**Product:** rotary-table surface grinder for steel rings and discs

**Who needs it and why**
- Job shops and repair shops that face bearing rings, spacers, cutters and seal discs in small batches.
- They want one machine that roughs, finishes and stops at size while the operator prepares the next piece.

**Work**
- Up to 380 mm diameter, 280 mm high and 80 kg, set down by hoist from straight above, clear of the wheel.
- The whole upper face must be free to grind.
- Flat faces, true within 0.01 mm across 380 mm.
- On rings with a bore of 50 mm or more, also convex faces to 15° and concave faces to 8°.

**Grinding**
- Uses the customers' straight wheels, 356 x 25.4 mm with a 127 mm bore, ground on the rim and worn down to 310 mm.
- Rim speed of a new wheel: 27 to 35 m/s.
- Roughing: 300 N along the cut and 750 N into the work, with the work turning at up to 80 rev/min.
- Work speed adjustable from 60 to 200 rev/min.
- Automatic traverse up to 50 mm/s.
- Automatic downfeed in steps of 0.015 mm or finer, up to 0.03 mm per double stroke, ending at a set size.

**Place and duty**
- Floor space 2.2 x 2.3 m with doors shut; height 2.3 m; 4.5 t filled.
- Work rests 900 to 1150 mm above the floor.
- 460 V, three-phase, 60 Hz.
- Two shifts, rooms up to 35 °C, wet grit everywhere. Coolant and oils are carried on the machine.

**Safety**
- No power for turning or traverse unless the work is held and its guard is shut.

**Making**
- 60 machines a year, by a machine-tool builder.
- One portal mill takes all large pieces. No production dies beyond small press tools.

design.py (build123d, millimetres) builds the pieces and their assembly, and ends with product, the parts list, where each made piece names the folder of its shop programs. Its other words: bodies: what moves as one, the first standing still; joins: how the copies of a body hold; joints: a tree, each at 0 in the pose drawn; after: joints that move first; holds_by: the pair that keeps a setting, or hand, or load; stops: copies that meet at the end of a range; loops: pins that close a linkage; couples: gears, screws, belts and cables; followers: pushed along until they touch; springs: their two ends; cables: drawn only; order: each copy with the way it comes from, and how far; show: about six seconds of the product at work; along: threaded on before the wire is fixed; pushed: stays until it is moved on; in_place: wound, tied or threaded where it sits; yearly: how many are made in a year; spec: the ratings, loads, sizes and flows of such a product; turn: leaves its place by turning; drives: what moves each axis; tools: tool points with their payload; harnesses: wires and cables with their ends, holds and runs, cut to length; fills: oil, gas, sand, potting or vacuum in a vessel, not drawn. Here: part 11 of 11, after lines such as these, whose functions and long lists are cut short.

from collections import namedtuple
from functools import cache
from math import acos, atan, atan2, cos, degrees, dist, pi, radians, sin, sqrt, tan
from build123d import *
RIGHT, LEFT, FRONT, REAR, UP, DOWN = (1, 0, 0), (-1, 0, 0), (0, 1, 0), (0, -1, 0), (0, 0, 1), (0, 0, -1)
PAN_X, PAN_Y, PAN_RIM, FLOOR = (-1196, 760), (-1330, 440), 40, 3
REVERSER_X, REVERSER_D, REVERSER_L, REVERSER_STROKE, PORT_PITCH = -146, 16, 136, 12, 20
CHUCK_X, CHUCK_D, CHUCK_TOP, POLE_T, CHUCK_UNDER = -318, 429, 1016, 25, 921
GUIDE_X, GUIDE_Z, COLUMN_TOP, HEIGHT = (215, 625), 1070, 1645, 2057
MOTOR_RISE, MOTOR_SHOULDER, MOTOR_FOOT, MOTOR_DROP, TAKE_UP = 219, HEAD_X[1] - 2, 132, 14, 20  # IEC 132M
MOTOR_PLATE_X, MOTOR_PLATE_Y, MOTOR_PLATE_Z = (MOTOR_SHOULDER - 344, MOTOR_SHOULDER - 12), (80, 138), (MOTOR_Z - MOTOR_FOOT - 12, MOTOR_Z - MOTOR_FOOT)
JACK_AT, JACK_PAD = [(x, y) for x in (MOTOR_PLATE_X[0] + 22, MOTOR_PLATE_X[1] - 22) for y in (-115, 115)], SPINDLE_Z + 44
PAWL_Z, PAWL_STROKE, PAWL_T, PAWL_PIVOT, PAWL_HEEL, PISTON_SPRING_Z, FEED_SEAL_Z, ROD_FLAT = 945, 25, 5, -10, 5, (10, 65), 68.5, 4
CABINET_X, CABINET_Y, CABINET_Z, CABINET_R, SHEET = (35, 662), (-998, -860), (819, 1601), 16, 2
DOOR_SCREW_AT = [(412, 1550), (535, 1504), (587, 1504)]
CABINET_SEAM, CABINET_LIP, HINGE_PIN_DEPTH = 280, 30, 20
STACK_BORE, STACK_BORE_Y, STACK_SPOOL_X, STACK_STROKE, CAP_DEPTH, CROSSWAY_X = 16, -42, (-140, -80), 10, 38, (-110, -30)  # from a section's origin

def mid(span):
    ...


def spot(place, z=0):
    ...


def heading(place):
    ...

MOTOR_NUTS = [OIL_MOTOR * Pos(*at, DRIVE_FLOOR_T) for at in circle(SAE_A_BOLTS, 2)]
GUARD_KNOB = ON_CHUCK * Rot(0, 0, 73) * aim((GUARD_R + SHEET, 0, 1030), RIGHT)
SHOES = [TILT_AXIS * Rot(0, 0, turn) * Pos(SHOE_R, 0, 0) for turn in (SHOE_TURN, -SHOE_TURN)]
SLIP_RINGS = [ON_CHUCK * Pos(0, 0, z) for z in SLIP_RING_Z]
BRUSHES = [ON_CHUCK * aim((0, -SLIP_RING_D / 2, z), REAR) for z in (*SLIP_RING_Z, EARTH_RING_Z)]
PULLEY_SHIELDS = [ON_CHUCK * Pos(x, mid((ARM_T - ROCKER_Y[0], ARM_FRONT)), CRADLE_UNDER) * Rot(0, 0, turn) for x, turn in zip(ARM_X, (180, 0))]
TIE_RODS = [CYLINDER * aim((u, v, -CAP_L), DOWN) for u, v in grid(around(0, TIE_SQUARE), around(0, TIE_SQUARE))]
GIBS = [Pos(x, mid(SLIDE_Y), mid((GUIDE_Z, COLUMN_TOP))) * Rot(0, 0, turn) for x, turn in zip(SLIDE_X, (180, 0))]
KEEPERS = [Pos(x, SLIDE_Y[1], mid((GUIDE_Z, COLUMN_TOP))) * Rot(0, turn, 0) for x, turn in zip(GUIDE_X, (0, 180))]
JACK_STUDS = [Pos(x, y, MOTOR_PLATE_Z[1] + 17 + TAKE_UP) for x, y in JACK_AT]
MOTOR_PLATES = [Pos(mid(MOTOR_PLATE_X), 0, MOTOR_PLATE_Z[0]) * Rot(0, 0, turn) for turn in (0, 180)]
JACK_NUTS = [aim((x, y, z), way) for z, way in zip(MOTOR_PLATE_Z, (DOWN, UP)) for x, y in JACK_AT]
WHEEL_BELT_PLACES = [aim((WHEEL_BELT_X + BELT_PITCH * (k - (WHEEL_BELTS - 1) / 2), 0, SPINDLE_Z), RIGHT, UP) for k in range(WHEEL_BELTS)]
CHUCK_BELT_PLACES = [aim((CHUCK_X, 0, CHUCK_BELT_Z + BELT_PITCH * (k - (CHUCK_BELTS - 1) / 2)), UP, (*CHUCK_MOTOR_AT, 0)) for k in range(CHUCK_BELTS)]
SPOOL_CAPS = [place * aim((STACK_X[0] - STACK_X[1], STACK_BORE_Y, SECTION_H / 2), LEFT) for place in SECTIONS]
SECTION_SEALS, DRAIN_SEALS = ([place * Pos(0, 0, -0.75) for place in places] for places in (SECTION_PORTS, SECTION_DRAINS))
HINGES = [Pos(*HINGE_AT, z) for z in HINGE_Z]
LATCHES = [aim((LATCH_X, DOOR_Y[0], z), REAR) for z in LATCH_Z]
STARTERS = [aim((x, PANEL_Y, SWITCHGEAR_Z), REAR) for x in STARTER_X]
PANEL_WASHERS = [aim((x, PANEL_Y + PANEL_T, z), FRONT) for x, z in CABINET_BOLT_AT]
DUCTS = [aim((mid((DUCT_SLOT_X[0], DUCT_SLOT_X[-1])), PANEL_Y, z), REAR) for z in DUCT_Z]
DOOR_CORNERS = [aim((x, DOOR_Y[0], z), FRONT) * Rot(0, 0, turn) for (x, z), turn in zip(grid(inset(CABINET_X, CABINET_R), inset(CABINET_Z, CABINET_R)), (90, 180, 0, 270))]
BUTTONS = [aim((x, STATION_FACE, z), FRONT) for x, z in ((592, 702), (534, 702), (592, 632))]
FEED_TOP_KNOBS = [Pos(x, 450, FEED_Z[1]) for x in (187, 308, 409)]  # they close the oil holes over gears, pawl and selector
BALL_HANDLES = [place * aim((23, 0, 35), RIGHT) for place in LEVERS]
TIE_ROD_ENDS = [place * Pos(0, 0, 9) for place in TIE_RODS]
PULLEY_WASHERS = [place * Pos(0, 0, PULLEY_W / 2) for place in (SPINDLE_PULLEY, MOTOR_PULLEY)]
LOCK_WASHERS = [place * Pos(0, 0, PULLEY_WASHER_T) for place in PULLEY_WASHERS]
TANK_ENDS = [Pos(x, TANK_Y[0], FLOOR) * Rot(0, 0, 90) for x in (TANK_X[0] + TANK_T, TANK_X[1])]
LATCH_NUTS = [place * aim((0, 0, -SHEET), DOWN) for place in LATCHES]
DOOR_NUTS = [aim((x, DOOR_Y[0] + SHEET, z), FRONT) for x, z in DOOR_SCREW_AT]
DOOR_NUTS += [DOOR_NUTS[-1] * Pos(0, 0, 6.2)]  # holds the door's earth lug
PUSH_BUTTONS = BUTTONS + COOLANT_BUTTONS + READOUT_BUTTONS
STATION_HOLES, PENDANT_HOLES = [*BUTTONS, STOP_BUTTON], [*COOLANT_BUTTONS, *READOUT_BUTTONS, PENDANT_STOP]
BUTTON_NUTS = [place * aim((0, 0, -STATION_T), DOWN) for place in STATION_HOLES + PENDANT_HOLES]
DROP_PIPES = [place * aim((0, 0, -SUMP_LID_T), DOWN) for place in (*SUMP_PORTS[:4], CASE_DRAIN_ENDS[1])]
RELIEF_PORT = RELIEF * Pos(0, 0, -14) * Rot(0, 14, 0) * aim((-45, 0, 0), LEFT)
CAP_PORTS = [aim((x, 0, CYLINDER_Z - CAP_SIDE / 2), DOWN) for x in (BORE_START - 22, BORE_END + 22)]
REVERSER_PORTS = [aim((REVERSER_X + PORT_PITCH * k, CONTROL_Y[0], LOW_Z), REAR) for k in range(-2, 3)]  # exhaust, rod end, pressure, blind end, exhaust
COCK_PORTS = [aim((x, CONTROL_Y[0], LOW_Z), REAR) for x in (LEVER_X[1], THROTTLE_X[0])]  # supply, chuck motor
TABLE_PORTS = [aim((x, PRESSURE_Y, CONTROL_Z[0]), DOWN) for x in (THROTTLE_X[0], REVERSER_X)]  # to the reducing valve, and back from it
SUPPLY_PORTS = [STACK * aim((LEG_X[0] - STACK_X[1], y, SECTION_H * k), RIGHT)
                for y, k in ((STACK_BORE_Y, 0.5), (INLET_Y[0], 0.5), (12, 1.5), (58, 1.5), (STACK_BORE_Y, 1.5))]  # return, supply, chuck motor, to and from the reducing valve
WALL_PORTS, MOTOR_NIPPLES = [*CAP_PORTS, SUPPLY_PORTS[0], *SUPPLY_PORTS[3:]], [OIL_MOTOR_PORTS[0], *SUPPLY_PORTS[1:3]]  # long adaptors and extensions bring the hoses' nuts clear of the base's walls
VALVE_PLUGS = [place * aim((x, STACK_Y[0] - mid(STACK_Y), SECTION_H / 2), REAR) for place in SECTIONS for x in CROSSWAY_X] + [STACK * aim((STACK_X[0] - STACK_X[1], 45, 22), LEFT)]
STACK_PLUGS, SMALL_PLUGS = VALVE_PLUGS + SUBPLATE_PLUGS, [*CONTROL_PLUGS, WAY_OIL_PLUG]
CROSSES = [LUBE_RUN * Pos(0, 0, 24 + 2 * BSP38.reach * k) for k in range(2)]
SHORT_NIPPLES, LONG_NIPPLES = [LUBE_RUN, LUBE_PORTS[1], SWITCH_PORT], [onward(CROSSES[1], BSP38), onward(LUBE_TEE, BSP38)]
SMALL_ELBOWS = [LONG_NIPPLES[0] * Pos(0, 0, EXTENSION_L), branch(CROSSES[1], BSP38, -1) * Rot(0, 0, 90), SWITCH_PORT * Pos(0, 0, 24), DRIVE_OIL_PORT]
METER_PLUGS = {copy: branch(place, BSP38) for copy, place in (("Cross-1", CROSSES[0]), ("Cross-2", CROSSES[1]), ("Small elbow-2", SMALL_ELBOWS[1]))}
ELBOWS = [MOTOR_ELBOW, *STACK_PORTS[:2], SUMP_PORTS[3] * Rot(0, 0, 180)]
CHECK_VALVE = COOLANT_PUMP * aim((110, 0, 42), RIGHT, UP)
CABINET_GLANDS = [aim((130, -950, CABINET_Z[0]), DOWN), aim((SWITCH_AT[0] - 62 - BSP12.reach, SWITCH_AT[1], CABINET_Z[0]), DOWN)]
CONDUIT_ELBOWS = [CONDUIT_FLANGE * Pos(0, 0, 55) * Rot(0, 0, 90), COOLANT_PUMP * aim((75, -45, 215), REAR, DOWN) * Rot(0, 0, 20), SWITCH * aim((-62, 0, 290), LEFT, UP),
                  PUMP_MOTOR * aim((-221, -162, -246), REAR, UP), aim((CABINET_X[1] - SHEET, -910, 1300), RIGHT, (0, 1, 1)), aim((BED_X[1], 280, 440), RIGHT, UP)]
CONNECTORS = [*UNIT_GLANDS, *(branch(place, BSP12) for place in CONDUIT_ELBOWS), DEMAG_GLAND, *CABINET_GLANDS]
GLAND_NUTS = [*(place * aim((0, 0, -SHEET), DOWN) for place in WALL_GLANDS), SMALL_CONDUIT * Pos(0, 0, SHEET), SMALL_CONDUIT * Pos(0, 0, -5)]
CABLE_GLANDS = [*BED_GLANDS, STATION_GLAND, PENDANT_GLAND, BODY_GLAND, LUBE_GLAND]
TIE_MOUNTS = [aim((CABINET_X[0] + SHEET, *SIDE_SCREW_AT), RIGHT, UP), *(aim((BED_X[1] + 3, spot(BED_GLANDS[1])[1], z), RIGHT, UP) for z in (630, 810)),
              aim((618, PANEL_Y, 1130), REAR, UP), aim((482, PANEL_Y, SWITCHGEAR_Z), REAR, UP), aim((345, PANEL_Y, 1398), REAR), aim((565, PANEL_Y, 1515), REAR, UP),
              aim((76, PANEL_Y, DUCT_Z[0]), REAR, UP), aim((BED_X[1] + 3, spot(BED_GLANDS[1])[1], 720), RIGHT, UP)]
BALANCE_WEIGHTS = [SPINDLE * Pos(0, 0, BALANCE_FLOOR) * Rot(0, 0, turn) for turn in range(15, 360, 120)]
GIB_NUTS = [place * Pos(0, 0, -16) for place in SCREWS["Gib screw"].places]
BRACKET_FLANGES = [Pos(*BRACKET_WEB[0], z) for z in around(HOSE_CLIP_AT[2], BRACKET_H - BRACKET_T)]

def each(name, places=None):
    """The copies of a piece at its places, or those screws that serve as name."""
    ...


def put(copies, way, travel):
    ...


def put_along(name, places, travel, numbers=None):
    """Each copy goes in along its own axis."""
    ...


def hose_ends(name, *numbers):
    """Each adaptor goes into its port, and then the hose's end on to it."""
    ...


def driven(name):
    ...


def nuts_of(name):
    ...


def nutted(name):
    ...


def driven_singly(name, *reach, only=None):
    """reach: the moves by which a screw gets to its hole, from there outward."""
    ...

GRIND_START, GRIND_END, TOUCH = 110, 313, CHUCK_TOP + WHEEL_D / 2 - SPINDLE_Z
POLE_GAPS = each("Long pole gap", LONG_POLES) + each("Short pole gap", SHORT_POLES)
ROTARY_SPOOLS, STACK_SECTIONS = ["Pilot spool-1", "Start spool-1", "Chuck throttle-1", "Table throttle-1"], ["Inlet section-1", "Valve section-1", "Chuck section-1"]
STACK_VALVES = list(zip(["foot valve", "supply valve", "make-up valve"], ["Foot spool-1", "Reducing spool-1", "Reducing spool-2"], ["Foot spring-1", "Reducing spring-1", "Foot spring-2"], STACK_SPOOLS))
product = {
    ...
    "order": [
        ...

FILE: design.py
        *put_along("Ball handle", BALL_HANDLES, 30),
        put("Hatch-1", FRONT, 30),
        *driven("Hatch screw"),
        put("Hatch plate-1", FRONT, 30),
        *driven("Hatch plate screw"),
        put("Leg flange-1", LEFT, 30),
        *driven("Leg flange screw"),
        # Table and cylinder
        {"group": "cylinder", "steps": [
            {"put": ["Piston rod-1"]},
            put("Piston-1", RIGHT, 50),
            put("Piston seal-1", RIGHT, 40),
            {"group": "rod cap", "steps": [
                {"put": ["Rod cap-1"]},
                put("Rod seal-1", LEFT, 20),
                put("Rod wiper-1", LEFT, 10),
                put("Piston seal-2", RIGHT, 20),
            ]},
            put("@rod cap", LEFT, 430),
            put("Barrel-1", RIGHT, 80),
            {"group": "blind cap", "steps": [
                {"put": ["Blind cap-1"]},
                put("Piston seal-3", LEFT, 20),
            ]},
            put("@blind cap", RIGHT, 30),
            put(each("Tie rod", TIE_ROD_ENDS), LEFT, 430),
            put(each("Tie rod nut", TIE_RODS), LEFT, 30),
            put(each("Long hose adaptor", CAP_PORTS), DOWN, 15),
        ]},
        put("@cylinder", UP, 150),
        {"put": each("Oil line end", CAP_PORTS), "path": [[0, 0, -130], [0, -400, 0]]},
        *driven("Cylinder screw"),
        put("Front cover-1", FRONT, 30),
        *driven("Front cover screw"),
        put("Chart plate-1", FRONT, 30),
        *driven("Chart screw"),
        {"put": ["Table-1"], "path": [[-60, 0, 0], [0, 0, 200]]},
        {"put": ["Tilt scale-1"], "path": [[0, 10, 0], [0, 0, 120]]},
        put("Rod nut-1", LEFT, 50),
        put(["Flat wiper-1", "Vee wiper-1"], UP, 130),
        put(["Flat wiper plate-1", "Vee wiper plate-1"], UP, 130),
        *driven("Wiper screw"),
        *[step for k in (2, 1) for step in (
            {"group": f"dog {k}", "steps": [{"put": [f"Dog nut-{k}"]}, put(f"Dog-{k}", DOWN, 30), put(each("Dog screw")[k - 1], DOWN, 30)]},
            put(f"@dog {k}", LEFT, 650))],
        {"put": ["Apron-1"], "path": [[0, 12, 0], [0, 0, 200]]},
        *driven("Apron screw"),
        put("End apron-1", FRONT, 30),
        *driven("End apron screw"),
        put("Rear apron-1", REAR, 30),
        *driven("Rear apron screw"),
        put("Tilt bracket-1", UP, 150),
        *driven("Tilt bracket screw"),
        put("Tilt screw-1", RIGHT, 100),
        put("Tilt nut-1", RIGHT, 210),
        put("Jack nut-9", RIGHT, 45),
        put("Jack nut-10", RIGHT, 30),
        put("Tilt handwheel-1", LEFT, 50),
        *driven("Tilt wheel pin"),
        put("Tilt handle-1", LEFT, 30),
        # Cradle, tub and chuck
        {"group": "cradle", "steps": [
            {"put": ["Cradle-1"]},
            put(["Upper chuck cup-1", "Upper chuck cone-1"], UP, 50),
            put(["Lower chuck cup-1", "Lower chuck cone-1"], DOWN, 80),
            {"group": "drive housing", "steps": [
                {"put": ["Drive housing-1"]},
                put("Drain seal-3", FRONT, 10),
            ]},
            put("@drive housing", REAR, 30),
            *driven("Drive housing screw"),
            put(["Oil motor-1", "Oil motor shaft-1"], DOWN, 90),
            put(each("Motor nut", MOTOR_NUTS), UP, 110),
            *driven("Oil motor screw"),
            put("Oil motor key-1", RIGHT, 15),
            put("Oil motor pulley-1", UP, 100),
            *driven_singly("Oil pulley screw", [0, 35, 0], [0, 0, 150]),

            {"put": each("Chuck belt", CHUCK_BELT_PLACES), "in_place": "threaded"},  # laid on with the motor slid in
            put("Drive lid-1", UP, 30),
            *driven("Drive lid screw"),
            put("Tub-1", UP, 150),
            *driven("Tub screw"),
            {"group": "chuck", "steps": [
                {"put": ["Chuck body-1"]},
                put(["Inner coil liner-1", "Outer coil liner-1"], UP, 70),
                put("Inner coil-1", UP, 70),
                put("Outer coil-1", UP, 70),
                {"put": ["Inner potting-1", "Outer potting-1"], "in_place": "poured"},
                put("Chuck spindle-1", DOWN, 30),
                *driven("Chuck screw"),
                put("Pole plate seal-1", UP, 10),
                {"group": "pole plate", "steps": [
                    {"put": ["Pole plate-1"]},
                    {"put": POLE_GAPS, "in_place": "poured"},
                ]},
                put("@pole plate", UP, 40),
                *driven("Pole plate screw"),
                put("V-ring-1", DOWN, 245),
            ]},
            put("@chuck", UP, 480),
            put("Seal sleeve-1", DOWN, 125),
            put("Chuck seal-1", DOWN, 125),
            put("Chuck key-1", RIGHT, 20),
            put("Chuck pulley-1", DOWN, 170),
            put("Chuck tab washer-1", DOWN, 80),
            put("Chuck locknut-1", DOWN, 80),
            put("Earth ring-1", DOWN, 70),
            {"group": "slip rings", "steps": [
                {"put": ["Slip sleeve-1"]},
                put(each("Slip ring", SLIP_RINGS), DOWN, 50),
            ]},
            put("@slip rings", DOWN, 60),
            {"group": "brush gear", "steps": [
                {"put": ["Brush arm-1"]},
                put("Collector end-1", DOWN, 20),
                put("Grommet-2", RIGHT, 15),
                put("Brush holder-1", DOWN, 20),
                *driven("Brush holder screw"),
            ]},
            put("@brush gear", DOWN, 190),
            *driven("Brush arm screw"),
            *driven("Arm flange screw"),
            put(each("Brush", BRUSHES), REAR, 60),
            put("Cable clip-1", DOWN, 120),
            *driven("Cable clip screw"),
            put("Chuck controller-1", LEFT, 30),
            *driven_singly("Controller screw", [150, 120, 0], [0, 0, 250]),
            {"group": "collector cover", "steps": [{"put": ["Collector cover-1"]}, put("Collector cap-1", RIGHT, 20)]},
            put("@collector cover", RIGHT, 100),
            *driven("Collector screw"),
            put(each("Pulley shield", PULLEY_SHIELDS), DOWN, 200),
            *driven("Pulley shield screw"),
            put("Motor skirt-1", REAR, 200),
            *driven("Motor skirt screw"),
            {"put": each("Clamp shoe", SHOES), "path": [[0, -7.5, 0], [0, 0, -150]]},
        ]},
        put("@cradle", UP, 300),
        *driven_singly("Shoe screw", [0, 40, 0], [0, 0, 600]),
        put("Top band-1", UP, 50),
        *driven("Band screw"),
        put("Front baffle-1", UP, 60),
        *driven("Baffle screw"),
        put("Corner plate-1", FRONT, 50),
        *driven("Corner plate screw"),
        put("Dresser-1", UP, 60),
        *driven("Dresser screw"),
        put("Guard pin-1", UP, 50),
        put("Guard catch-1", FRONT, 15),
        # Column, slide and feed screw
        *driven("Column dowel"),
        put("Column-1", UP, 100),
        *driven_singly("Column screw", [-80, 0, 0], only=(4, 5)),
        put("Tube fitting-5", REAR, 15),
        put("Tube fitting-6", RIGHT, 15),
        put("Column cap-1", UP, 60),
        *driven("Column cap screw"),
        {"group": "slide", "steps": [
            {"put": ["Wheel slide-1"]},
            put("Feed nut-1", DOWN, 90),
            *driven("Feed nut screw"),
            put("Slide wiper-1", DOWN, 20),
            put("Slot cover-1", DOWN, 20),
            *driven("Slot cover screw"),
        ]},
        put("@slide", FRONT, 260),
        put(each("Gib", GIBS), UP, 750),
        *driven("Gib screw"),
        *put_along("Gib nut", GIB_NUTS, 20),
        put(each("Keeper", KEEPERS), UP, 750),
        *driven_singly("Keeper screw", [0, 0, -30], [-230, 0, 0], only=(1, 2)),
        put("Feed screw-1", UP, 1160),
        put("Thrust shaft washer-2", UP, 100),
        {"group": "thrust housing", "steps": [{"put": ["Thrust housing-1"]}, put("Thrust housing washer-2", DOWN, 20)]},
        put("@thrust housing", UP, 90),
        *driven("Thrust housing screw"),
        put(["Thrust housing washer-1", "Thrust shaft washer-1"], UP, 50),
        put("Feed screw locknut-1", UP, 30),
        put("Thrust cap-1", UP, 40),
        put("Oil cup-2", UP, 20),
        {"put": ["Screw gear-1"], "path": [[0, 0, -60], [0, -600, 0]]},
        *driven("Screw gear pin"),
        {"put": ["Cross pinion-1"], "path": [[-30, 0, 0], [0, -600, 0]]},
        put("Cross shaft-1", FRONT, 800),
        *driven_singly("Cross pinion pin", [0, 0, -30], [0, -600, 0]),
        {"group": "splash guard", "steps": [
            {"put": ["Splash guard-1"]},
            put("Splash flange-1", REAR, 30),
        ]},
        put("@splash guard", LEFT, 40),
        *driven("Splash guard screw"),
        put("Splash stay-1", FRONT, 40),
        *driven("Splash stay screw"),
        # Feed box
        put("Feed box-1", FRONT, 200),
        *driven("Feed box screw"),
        put("Feed box bush-1", FRONT, 110),
        put("Cable clip-2", FRONT, 110),
        *driven("Tube clip screw"),
        put("Oil cup-1", UP, 30),
        {"put": ["Oil tube-1"], "path": [[0, 0, -10], [0, 100, 0]]},
        put("Feed gear-1", FRONT, 135),
        *driven("Feed gear pin"),
        put("Idler gear-1", FRONT, 100),
        put("Idler stud-1", FRONT, 110),
        {"group": "handwheel shaft", "steps": [
            {"put": ["Handwheel shaft-1"]},
            put("Ratchet-1", FRONT, 130),
        ]},
        put("@handwheel shaft", FRONT, 120),
        {"group": "feed cylinder", "steps": [
            {"put": ["Feed piston-1"]},
            put("Feed piston seal-1", RIGHT, 20),
            put("Piston spring-1", LEFT, 85),
            put("Feed cylinder-1", LEFT, 110),
            put("Feed cylinder plug-1", RIGHT, 20),
            *driven("Guide pin"),
            put("Pawl spring-1", LEFT, 30),
            put("Pawl-1", LEFT, 30),
            put("Tube fitting-2", DOWN, 15),
            *driven("Pawl pin"),
        ]},
        put("@feed cylinder", FRONT, 110),
        *driven("Feed cylinder screw"),
        {"group": "feed cover", "steps": [
            {"put": ["Feed cover-1"]},
            put("Feed cover bush-1", FRONT, 40),
            put("Dial plate-1", FRONT, 20),
            *driven("Dial plate screw"),
            {"group": "selector", "steps": [{"put": ["Feed selector-1"]}, put("Selector seal-1", REAR, 20)]},
            put("@selector", FRONT, 30),
            {"group": "selector crank", "steps": [{"put": ["Selector crank-1"]}, *driven("Crank pin")]},
            put("@selector crank", REAR, 20),
            *driven("Lifter pin"),
            put("Pawl shield-1", REAR, 20),
        ]},
        put("@feed cover", FRONT, 100),
        *driven("Feed cover dowel"),
        *driven("Feed cover screw"),
        put("Shaft cap-1", FRONT, 45),
        *driven("Shaft cap screw"),
        put("Feed knob-1", FRONT, 30),
        put(each("Feed top knob", FEED_TOP_KNOBS), UP, 30),
        put("Dial-1", FRONT, 80),
        *driven("Dial screw"),
        put("Handwheel-1", FRONT, 60),
        *driven("Handwheel pin"),
        put("Crank handle-1", FRONT, 30),
        put("Handwheel knob-1", FRONT, 30),
        # Wheel head
        {"group": "tall cover", "steps": [
            {"put": ["Tall cover-1"]},
            put("Tall cover front-1", FRONT, 30),
            put("Tall cover foot-1", REAR, 30),
            put("Tall cover top-1", UP, 30),
        ]},
        put("@tall cover", UP, 100),
        *driven("Tall cover screw"),
        {"group": "cartridge", "steps": [
            {"put": ["Wheel spindle-1"]},
            put(["Front bearing inner-1", "Front bearing outer-1"], RIGHT, 700),
            put(["Inner spacer-1", "Outer spacer-1"], RIGHT, 700),
            put(["Front bearing inner-2", "Front bearing outer-2"], RIGHT, 700),
            put("Front locknut-1", RIGHT, 650),
            put("Spindle sleeve-1", RIGHT, 700),
            {"group": "front cap", "steps": [{"put": ["Front cap-1"]}, put("Spindle seal-1", RIGHT, 20)]},
            put("@front cap", LEFT, 100),
            *driven("Front cap screw"),
            *[put([f"Rear bearing inner-{k}", f"Rear bearing outer-{k}"], RIGHT, 170) for k in (1, 2)],
            put("Rear locknut-1", RIGHT, 130),
            put("Rear cap-1", RIGHT, 110),
            *driven("Rear cap screw"),
        ]},
        put("@cartridge", LEFT, 680),
        *driven("Sleeve screw"),
        {"group": "hood", "steps": [
            {"put": ["Hood back-1"]},
            put("Hood band-1", LEFT, 30),
            put("Nozzle bracket-1", FRONT, 40),
        ]},
        put("@hood", LEFT, 150),
        *driven("Hood screw"),
        {"group": "wheel", "steps": [
            {"put": ["Wheel hub-1"]},
            put("Grinding wheel-1", LEFT, 50),
            put("Wheel flange-1", LEFT, 30),
            *driven("Wheel flange screw"),
            put(each("Balance weight", BALANCE_WEIGHTS), LEFT, 10),
            *driven("Balance screw"),
        ]},
        put("@wheel", LEFT, 80),
        put("Wheel nut-1", LEFT, 30),
        put("Hood lid-1", LEFT, 50),
        *driven("Hood lid screw"),
        put("Nozzle pipe-1", DOWN, 200),
        put("Tommy screw-1", RIGHT, 30),
        put("Coolant cock-1", UP, 30),
        put(each("Jack stud", JACK_STUDS), UP, 40),
        put(each("Jack nut", JACK_NUTS)[:len(JACK_AT)], UP, 60),
        {"group": "wheel motor", "steps": [
            {"put": ["Wheel motor-1", "Wheel motor shaft-1"]},
            put(each("Motor plate", MOTOR_PLATES), DOWN, 30),
            *driven("Wheel motor screw"),
        ]},
        put("@wheel motor", UP, 200),
        put(each("Jack nut", JACK_NUTS)[len(JACK_AT):], UP, 22 + TAKE_UP),
        put("Belt plate-1", RIGHT, 100),
        *driven("Belt plate screw"),
        put("Spindle key-1", FRONT, 20),
        put("Spindle pulley-1", RIGHT, 90),
        put("Pulley spacer-1", RIGHT, 90),
        put("Motor key-1", FRONT, 20),
        put("Motor pulley-1", RIGHT, 90),
        put(each("Pulley washer", PULLEY_WASHERS), RIGHT, 20),
        put(each("Lock washer", LOCK_WASHERS), RIGHT, 20),
        *driven("Spindle pulley screw"),
        *driven("Motor pulley screw"),
        {"put": each("Wheel belt", WHEEL_BELT_PLACES), "in_place": "threaded"},  # laid on with the motor let down
        put("Belt guard-1", RIGHT, 110),
        *driven("Belt guard screw"),
        # Operator's guards and stations
        {"group": "chuck guard", "steps": [
            {"put": ["Chuck guard-1"]},
            put("Guard knuckle-1", LEFT, 30),
            put("Guard magnet-1", LEFT, 20),
            *nutted("Guard magnet screw"),
            put("Guard knob-1", heading(GUARD_KNOB), 30),
            *driven("Guard knob screw"),
        ]},
        put("Guard switch-1", LEFT, 20),
        *driven("Guard switch screw"),
        put("@chuck guard", UP, 120),
        {"group": "end guard", "steps": [
            {"put": ["End plate-1"]},
            put("End guard-1", LEFT, 30),
            put("Demagnetiser foot-1", UP, 30),
        ]},
        put("@end guard", RIGHT, 220),
        *driven("End guard screw"),
        put("Feed sensor-1", REAR, 70),
        {"group": "shield", "steps": [{"put": ["Fixed shield-1"]}, put("Outer shield-1", FRONT, 20), *nutted("Shield screw")]},
        put("@shield", REAR, 30),
        {"group": "post", "steps": [
            {"put": ["Pendant post-1"]},
            put("Post plate-1", UP, 30),
            put("Grommet-1", FRONT, 20),
        ]},
        put("@post", REAR, 30),
        *driven_singly("Post screw", [0, -25, 0], [0, 0, 800]),
        put("Demagnetiser-1", UP, 30),
        *driven("Demagnetiser screw"),
        put("Pendant box-1", UP, 30),
        *driven("Pendant screw"),
        # Hydraulic unit
        {"group": "subplate", "steps": [
            {"put": ["Subplate-1"]},
            *put_along("Valve plug", STACK_PLUGS, 15)[len(VALVE_PLUGS):],
            put(["Motor nipple-2", "Motor nipple-3"], RIGHT, 15),
            put(["Hose adaptor-13", "Hose adaptor-14", *each("Long hose adaptor", WALL_PORTS)[len(CAP_PORTS):]], RIGHT, 15),
            put("Tube fitting-9", REAR, 15),
        ]},
        put("@subplate", LEFT, 70),
        *[{"put": [copy], "path": [[45, 0, 0], [0, 0, -170], [80, 0, 0], [0, -400, 0]]}
          for copy in ("Oil line end-4", "Oil line end-5", "Hose end-14", "Oil line end-3", "Hose end-13")],
        *driven("Subplate screw"),
        put("Rear cover-1", REAR, 40),
        *driven("Rear cover screw"),
        *[step for k, section in enumerate(STACK_SECTIONS) for step in (
            {"group": f"section {k + 1}", "steps": [{"put": [section]}, put(each("Section seal", SECTION_SEALS)[2 * k:2 * k + 2], RIGHT, 10), *[put(f"Drain seal-{k}", DOWN, 10)] * bool(k)]},
            {"put": [f"@section {k + 1}"], "path": [[0, 0, 0.5], [-200, 0, 0]]})],
        *driven("Valve section screw"),
        *put_along("Valve plug", VALVE_PLUGS, 15),
        put([spool for _, spool, _, _ in STACK_VALVES], LEFT, 115),
        put([copy for _, _, copy, _ in STACK_VALVES], LEFT, 85),
        put(each("Spool cap", SPOOL_CAPS), LEFT, 30),
        put("Motor nipple-1", REAR, 70),
        *put_along("Elbow", ELBOWS, 20, (1, 2, 3)),
        *hose_ends("Hose end", 1, 2, 3, 4, 6, 8, 9),
        *hose_ends("Small hose end", 7, 8),
        {"group": "hydraulic unit", "steps": [
            {"put": ["Reservoir-1"]},
            put("Drain plug-1", RIGHT, 15),
            put("Sight glass-1", REAR, 30),
            *driven("Sight glass screw"),
            put("Filler-1", UP, 30),
            *driven("Filler screw"),
            put("Sole plate-1", UP, 30),
            *driven("Sole plate screw"),
            *driven("Eye hole screw"),
            {"group": "pump set", "steps": [
                {"put": ["Pump motor-1", "Pump motor shaft-1"]},
                put("Pump mount-1", RIGHT, 80),
                *driven("Pump mount screw"),
                {"group": "vane pump", "steps": [
                    {"put": ["Vane pump-1", "Vane pump shaft-1"]},
                    put("Vane pump key-1", FRONT, 20),
                ]},
                put("@vane pump", RIGHT, 60),
                *driven("Pump screw"),
                put("Suction pipe-1", DOWN, 40),
                put("Pipe collar-1", DOWN, 135),
                put("Pump cover-1", RIGHT, 180),
                *driven("Pump cover screw"),
                *hose_ends("Hose end", 7),
                put(["Tube fitting-10", "Tube fitting-11"], FRONT, 15),
            ]},
            put("@pump set", UP, 220),
            *driven_singly("Pump motor screw"),
            {"put": ["Suction elbow-1"], "path": [[0, 0, -11], [0, 80, 0], [0, 0, 180]]},
            {"put": ["Strainer-1"], "path": [[0, 11, 0], [0, 0, 170]]},
            put("Strainer cover-1", UP, 20),
            *driven("Strainer cover screw"),
            put("Reservoir gasket-1", UP, 30),
            {"group": "reservoir lid", "steps": [
                {"put": ["Reservoir lid-1"]},
                put(each("Drop pipe", DROP_PIPES), DOWN, 20),
            ]},
            put("@reservoir lid", UP, 160),
            *driven("Reservoir lid screw"),
            put("Elbow-4", UP, 20),
            *hose_ends("Hose end", 11, 12),
            put(["Tube fitting-8", "Tube fitting-12"], UP, 15),
        ]},
        {"put": ["@hydraulic unit"], "path": [[0, 0, 45], [-30, 0, 0], [0, -900, 0]]},
        put("Relief pipe-1", UP, 30),
        put("Return pipe-1", UP, 30),
        put("Breather-1", UP, 30),
        put("Relief valve-1", UP, 30),
        put("Union-1", heading(RELIEF_PORT), 30),
        # Coolant
        {"group": "coolant tank", "steps": [
            {"put": ["Tank shell-1"]},
            put(each("Tank end", TANK_ENDS), UP, 550),
            put("Tank baffle-1", UP, 550),
            put("Tank socket-1", FRONT, 20),
            put("Drain plug-2", FRONT, 15),
            put("Tank deck-1", UP, 30),
            put(["Coolant pump-1", "Coolant impeller-1"], UP, 420),
            *driven_singly("Coolant pump screw"),
            {"group": "tank lid", "steps": [
                {"put": ["Tank lid-1"]},
                put("Funnel-1", UP, 20),
            ]},
            put("@tank lid", UP, 40),
        ]},
        {"put": ["@coolant tank"], "path": [[0, 0, 40], [-520, 0, 0]]},
        put("Check valve-1", heading(CHECK_VALVE), 20),
        put("Drain pipe-1", LEFT, 600),
        *hose_ends("Hose end", 5, 10),
        *hose_ends("Coolant hose end", 1),
        *hose_ends("Bent hose end", 1),
        # Way lubricator
        {"group": "lubricator", "steps": [
            {"put": ["Lubricator shell-1"]},
            put(["Lubricator end-1", "Lubricator back-1"], UP, 220),
            put("Cable gland-6", FRONT, 15),
            put("Cable gland nut-2", REAR, 15),
            {"group": "lubricator lid", "steps": [
                {"put": ["Lubricator lid-1"]},
                put("Lubricator block-1", DOWN, 20),
                put("Tube fitting-3", RIGHT, 15),
                put("Lubricator pump-1", DOWN, 30),
                *driven("Lubricator pump screw"),
                put("Tube fitting-4", LEFT, 15),
            ]},
            put("@lubricator lid", UP, 220),
            *driven("Lubricator lid screw"),
            put("Lubricator plate-1", UP, 20),
            put("Lubricator cap-1", UP, 30),
        ]},
        put("@lubricator", UP, 60),
        put("Switch stem-1", REAR, 30),
        put("Pressure switch-1", UP, 30),
        put("Small elbow-5", UP, 20),
        *put_along("Short nipple", SHORT_NIPPLES, 20),
        *put_along("Cross", CROSSES, 20),
        put("Tee-1", UP, 20),
        *put_along("Long nipple", LONG_NIPPLES, 20),
        *put_along("Small elbow", SMALL_ELBOWS, 20),
        put("Pipe plug-1", RIGHT, 20),
        put("Air chamber-1", RIGHT, 20),
        put(["Gauge-1", "Gauge dial-1"], UP, 20),
        *put_along("Meter plug", [*METER_PLUGS.values()], 25),
        *hose_ends("Small hose end", *range(1, 7)),
        # Cabinet
        put("Small conduit-1", REAR, 30),
        put("Connector nut-6", UP, 20),
        {"group": "cabinet", "steps": [
            {"put": ["Cabinet wall-1"]},
            put("Latch wall-1", LEFT, 30),
            put("Cabinet back-1", FRONT, 30),
            put("Cabinet frame-1", REAR, 30),
            put("Hose bracket-1", LEFT, 30),
            put(each("Bracket flange", BRACKET_FLANGES), LEFT, 30),
            put(each("Fixed hinge", HINGES), RIGHT, 30),
        ]},
        {"put": ["@cabinet"], "path": [[0, 0, 12], [0, -60, 0]]},
        {"put": ["Tie mount-1"], "path": [[60, 0, 0], [0, -120, 0]]},
        *driven("Side screw"),
        {"put": nuts_of("Side screw"), "path": [[60, 0, 0], [0, -120, 0]]},
        put(each("Panel washer", PANEL_WASHERS), REAR, 170),
        put("Cabinet panel-1", REAR, 170),
        *driven("Cabinet screw"),
        *put_along("Connector", CONNECTORS, 20)[-len(CABINET_GLANDS):],
        put("Angle connector-1", LEFT, 15),
        put("Conduit elbow-5", RIGHT, 20),
        *put_along("Connector nut", GLAND_NUTS[:-1], 45),
        put("Supply gland-1", RIGHT, 20),
        put("Supply gland nut-1", LEFT, 20),
        put("Conduit flange-1", LEFT, 30),
        *nutted("Conduit flange screw"),
        put("Hose clip-1", REAR, 30),
        *driven("Hose clip screw"),
        {"group": "main conduit", "steps": [
            {"put": ["Conduit body-1"]},
            put("Main conduit-1", UP, 30),
            put("Conduit nut-2", UP, 20),
        ]},
        {"put": ["@main conduit"], "path": [[0, 0, -12], [300, 0, 0]]},
        *driven("Conduit body screw"),
        put("Conduit nut-1", UP, 20),
        *[{"put": [bush], "path": [[0, 0, 50], [0, -250, 0]]} for bush in ("Main conduit bush-1", "Small conduit bush-1")],
        *put_along("Conduit elbow", CONDUIT_ELBOWS, 20, (1, 2, 3, 4, 6)),
        *put_along("Connector", CONNECTORS, 15)[:-len(CABINET_GLANDS)],
        # Switchgear
        put(each("Starter", STARTERS), REAR, 30),
        *driven("Starter screw"),
        put(["Isolator-1", "Isolator shaft-1"], REAR, 30),
        put(["Fuse block-1", "Transformer-1", "Rectifier-1"], REAR, 30),
        *driven("Switchgear screw"),
        put(["Terminal rail-1", "Control terminals-1", "Earth bar-1", *each("Wiring duct", DUCTS)], REAR, 30),
        *[step for name in ("Terminal rail screw", "Control rail screw", "Earth bar screw", "Duct screw") for step in driven(name)],
        *put_along("Tie mount", TIE_MOUNTS, 20, range(2, len(TIE_MOUNTS) + 1)),
        *driven("Tie mount screw"),
        put(each("Duct cover", DUCTS), REAR, 100),
        # The stations are wired before they are shut
        put("Button box-1", FRONT, 30),
        *put_along("Cable gland", CABLE_GLANDS[:-1], 15),
        put("Cable gland nut-1", LEFT, 15),
        *driven("Earth screw"),
        {"group": "buttons", "steps": [
            {"put": ["Button plate-1"]},
            put([*each("Push button", BUTTONS), "Stop button-1"], FRONT, 60),
            put(each("Button nut", STATION_HOLES), REAR, 50),
        ]},
        put("@buttons", FRONT, 60),
        *driven("Station screw"),
        {"group": "pendant", "steps": [
            {"put": ["Pendant plate-1"]},
            put([*each("Push button", PUSH_BUTTONS)[len(BUTTONS):], "Stop button-2"], FRONT, 60),
            put(each("Button nut", BUTTON_NUTS)[len(STATION_HOLES):], REAR, 50),
            put("Readout-1", FRONT, 50),
            *driven("Readout screw"),
            *driven("Plate earth screw"),
        ]},
        put("@pendant", FRONT, 60),
        *driven("Pendant plate screw"),
        # The door is welded aside, hooked in at its latches and pinned
        {"group": "door", "steps": [
            {"put": ["Cabinet door-1"]},
            put(each("Door corner", DOOR_CORNERS), REAR, 30),
            put("Lock tab-1", REAR, 30),
            put(each("Door hinge", HINGES), RIGHT, 30),
            *[put([f"Latch body-{k}", f"Latch spindle-{k}"], REAR, 50) for k in (1, 2)],
            put(each("Latch nut", LATCH_NUTS), FRONT, 50),
            put(each("Latch cam", LATCHES), FRONT, 20),
            *driven("Latch screw"),
            *driven("Door screw"),
            put(each("Door nut", DOOR_SCREW_AT), FRONT, 40),
            put(each("Door nut", DOOR_NUTS)[-1], FRONT, 40),
            put("Isolator plate-1", REAR, 30),
            put("Handle mount-1", FRONT, 40),
            *driven("Isolator screw"),
        ]},
        put("Door gasket-1", REAR, 30),
        {"put": ["@door"], "turn": {"at": (CABINET_X[0] + CABINET_LIP, CABINET_Y[0], 0), "axis": DOWN, "angle": 3}, "path": [[15, 0, 0], [0, -100, 0]]},
        *driven("Hinge pin"),
        put("Isolator handle-1", REAR, 50),
    ],
    "show": [
        {"move": {"lift": 150, "chuck guard": 70}, "seconds": 1},
        {"move": {"tilt": 8, "chuck guard": 0}, "seconds": 0.7},
        {"move": {"tilt": 0, "start lever": -60, "oil pump": 720}, "seconds": 0.6},
        {"move": {"table": GRIND_START, "lift": TOUCH + 0.2, "spindle": -1080, "chuck": 180, "oil pump": 1440, "coolant pump": 1440}, "seconds": 1.2},
        {"move": {"table": GRIND_END, "spindle": -3240, "chuck": 720, "oil pump": 2880, "coolant pump": 4320}, "seconds": 1.5, "steady": True},
        {"move": {"reversing valve": REVERSER_STROKE, "feed piston": PAWL_STROKE, "lift": TOUCH + 0.18, "spindle": -3528, "chuck": 792}, "seconds": 0.2, "steady": True},
        {"move": {"table": GRIND_START, "feed piston": 0, "spindle": -5688, "chuck": 1332, "oil pump": 4320, "coolant pump": 7200}, "seconds": 1.5, "steady": True},
        {"move": {"table": 0, "lift": 0, "spindle": -6120, "chuck": 1440, "start lever": 0}, "seconds": 0.8},
    ],
    "fills": [{"in": "Reservoir-1", "of": "mineral oil", "litres": 52}, {"in": "Tank shell-1", "of": "water", "litres": 150}, {"in": "Lubricator shell-1", "of": "mineral oil", "litres": 13}],
    "spec": {
        "grams": 3856000,  # without oil and coolant
        "size": [PAN_X[1] - PAN_X[0], None, HEIGHT], "volts": 460, "watts": 14400, "rpm": 1640,
        "mates": [["Wheel hub-1", "wheel arbor 127"], ["Table-1", "T-slot 10"], ["Motor plate-1", "IEC 132M base", [mid(MOTOR_PLATE_X), 0, MOTOR_PLATE_Z[1]], UP], ["Pump mount-1", "SAE A mount"], ["Button plate-1", "30 hole"]],
        "loads": [{"on": "Pole plate-1", "newtons": 1900, "way": DOWN, "at": [CHUCK_X + 150, 0, CHUCK_TOP]}, {"joint": "spindle", "newton_metres": 65}, {"in": "Barrel-1", "bar": 20}],
        "flows": [
            {"of": "oil", "bar": 105, "in": spot(SUPPLY_PORTS[3], -14), "out": spot(SUPPLY_PORTS[4], -14), "open": {"supply valve": 0}, "shut": {"supply valve": STACK_STROKE}},
            {"of": "oil", "bar": 105, "in": spot(COCK_PORTS[0], -14), "out": spot(COCK_PORTS[1], -14), "open": {"start lever": -60}, "shut": {"start lever": 0}},
            *[{"of": "oil", "bar": 20, "in": spot(TABLE_PORTS[1], -14), "out": spot(port, -14), "open": {"reversing valve": at},
               "shut": {"reversing valve": REVERSER_STROKE - at}} for port, at in zip(REVERSER_PORTS[1::2], (0, REVERSER_STROKE))],
        ],
    },
}
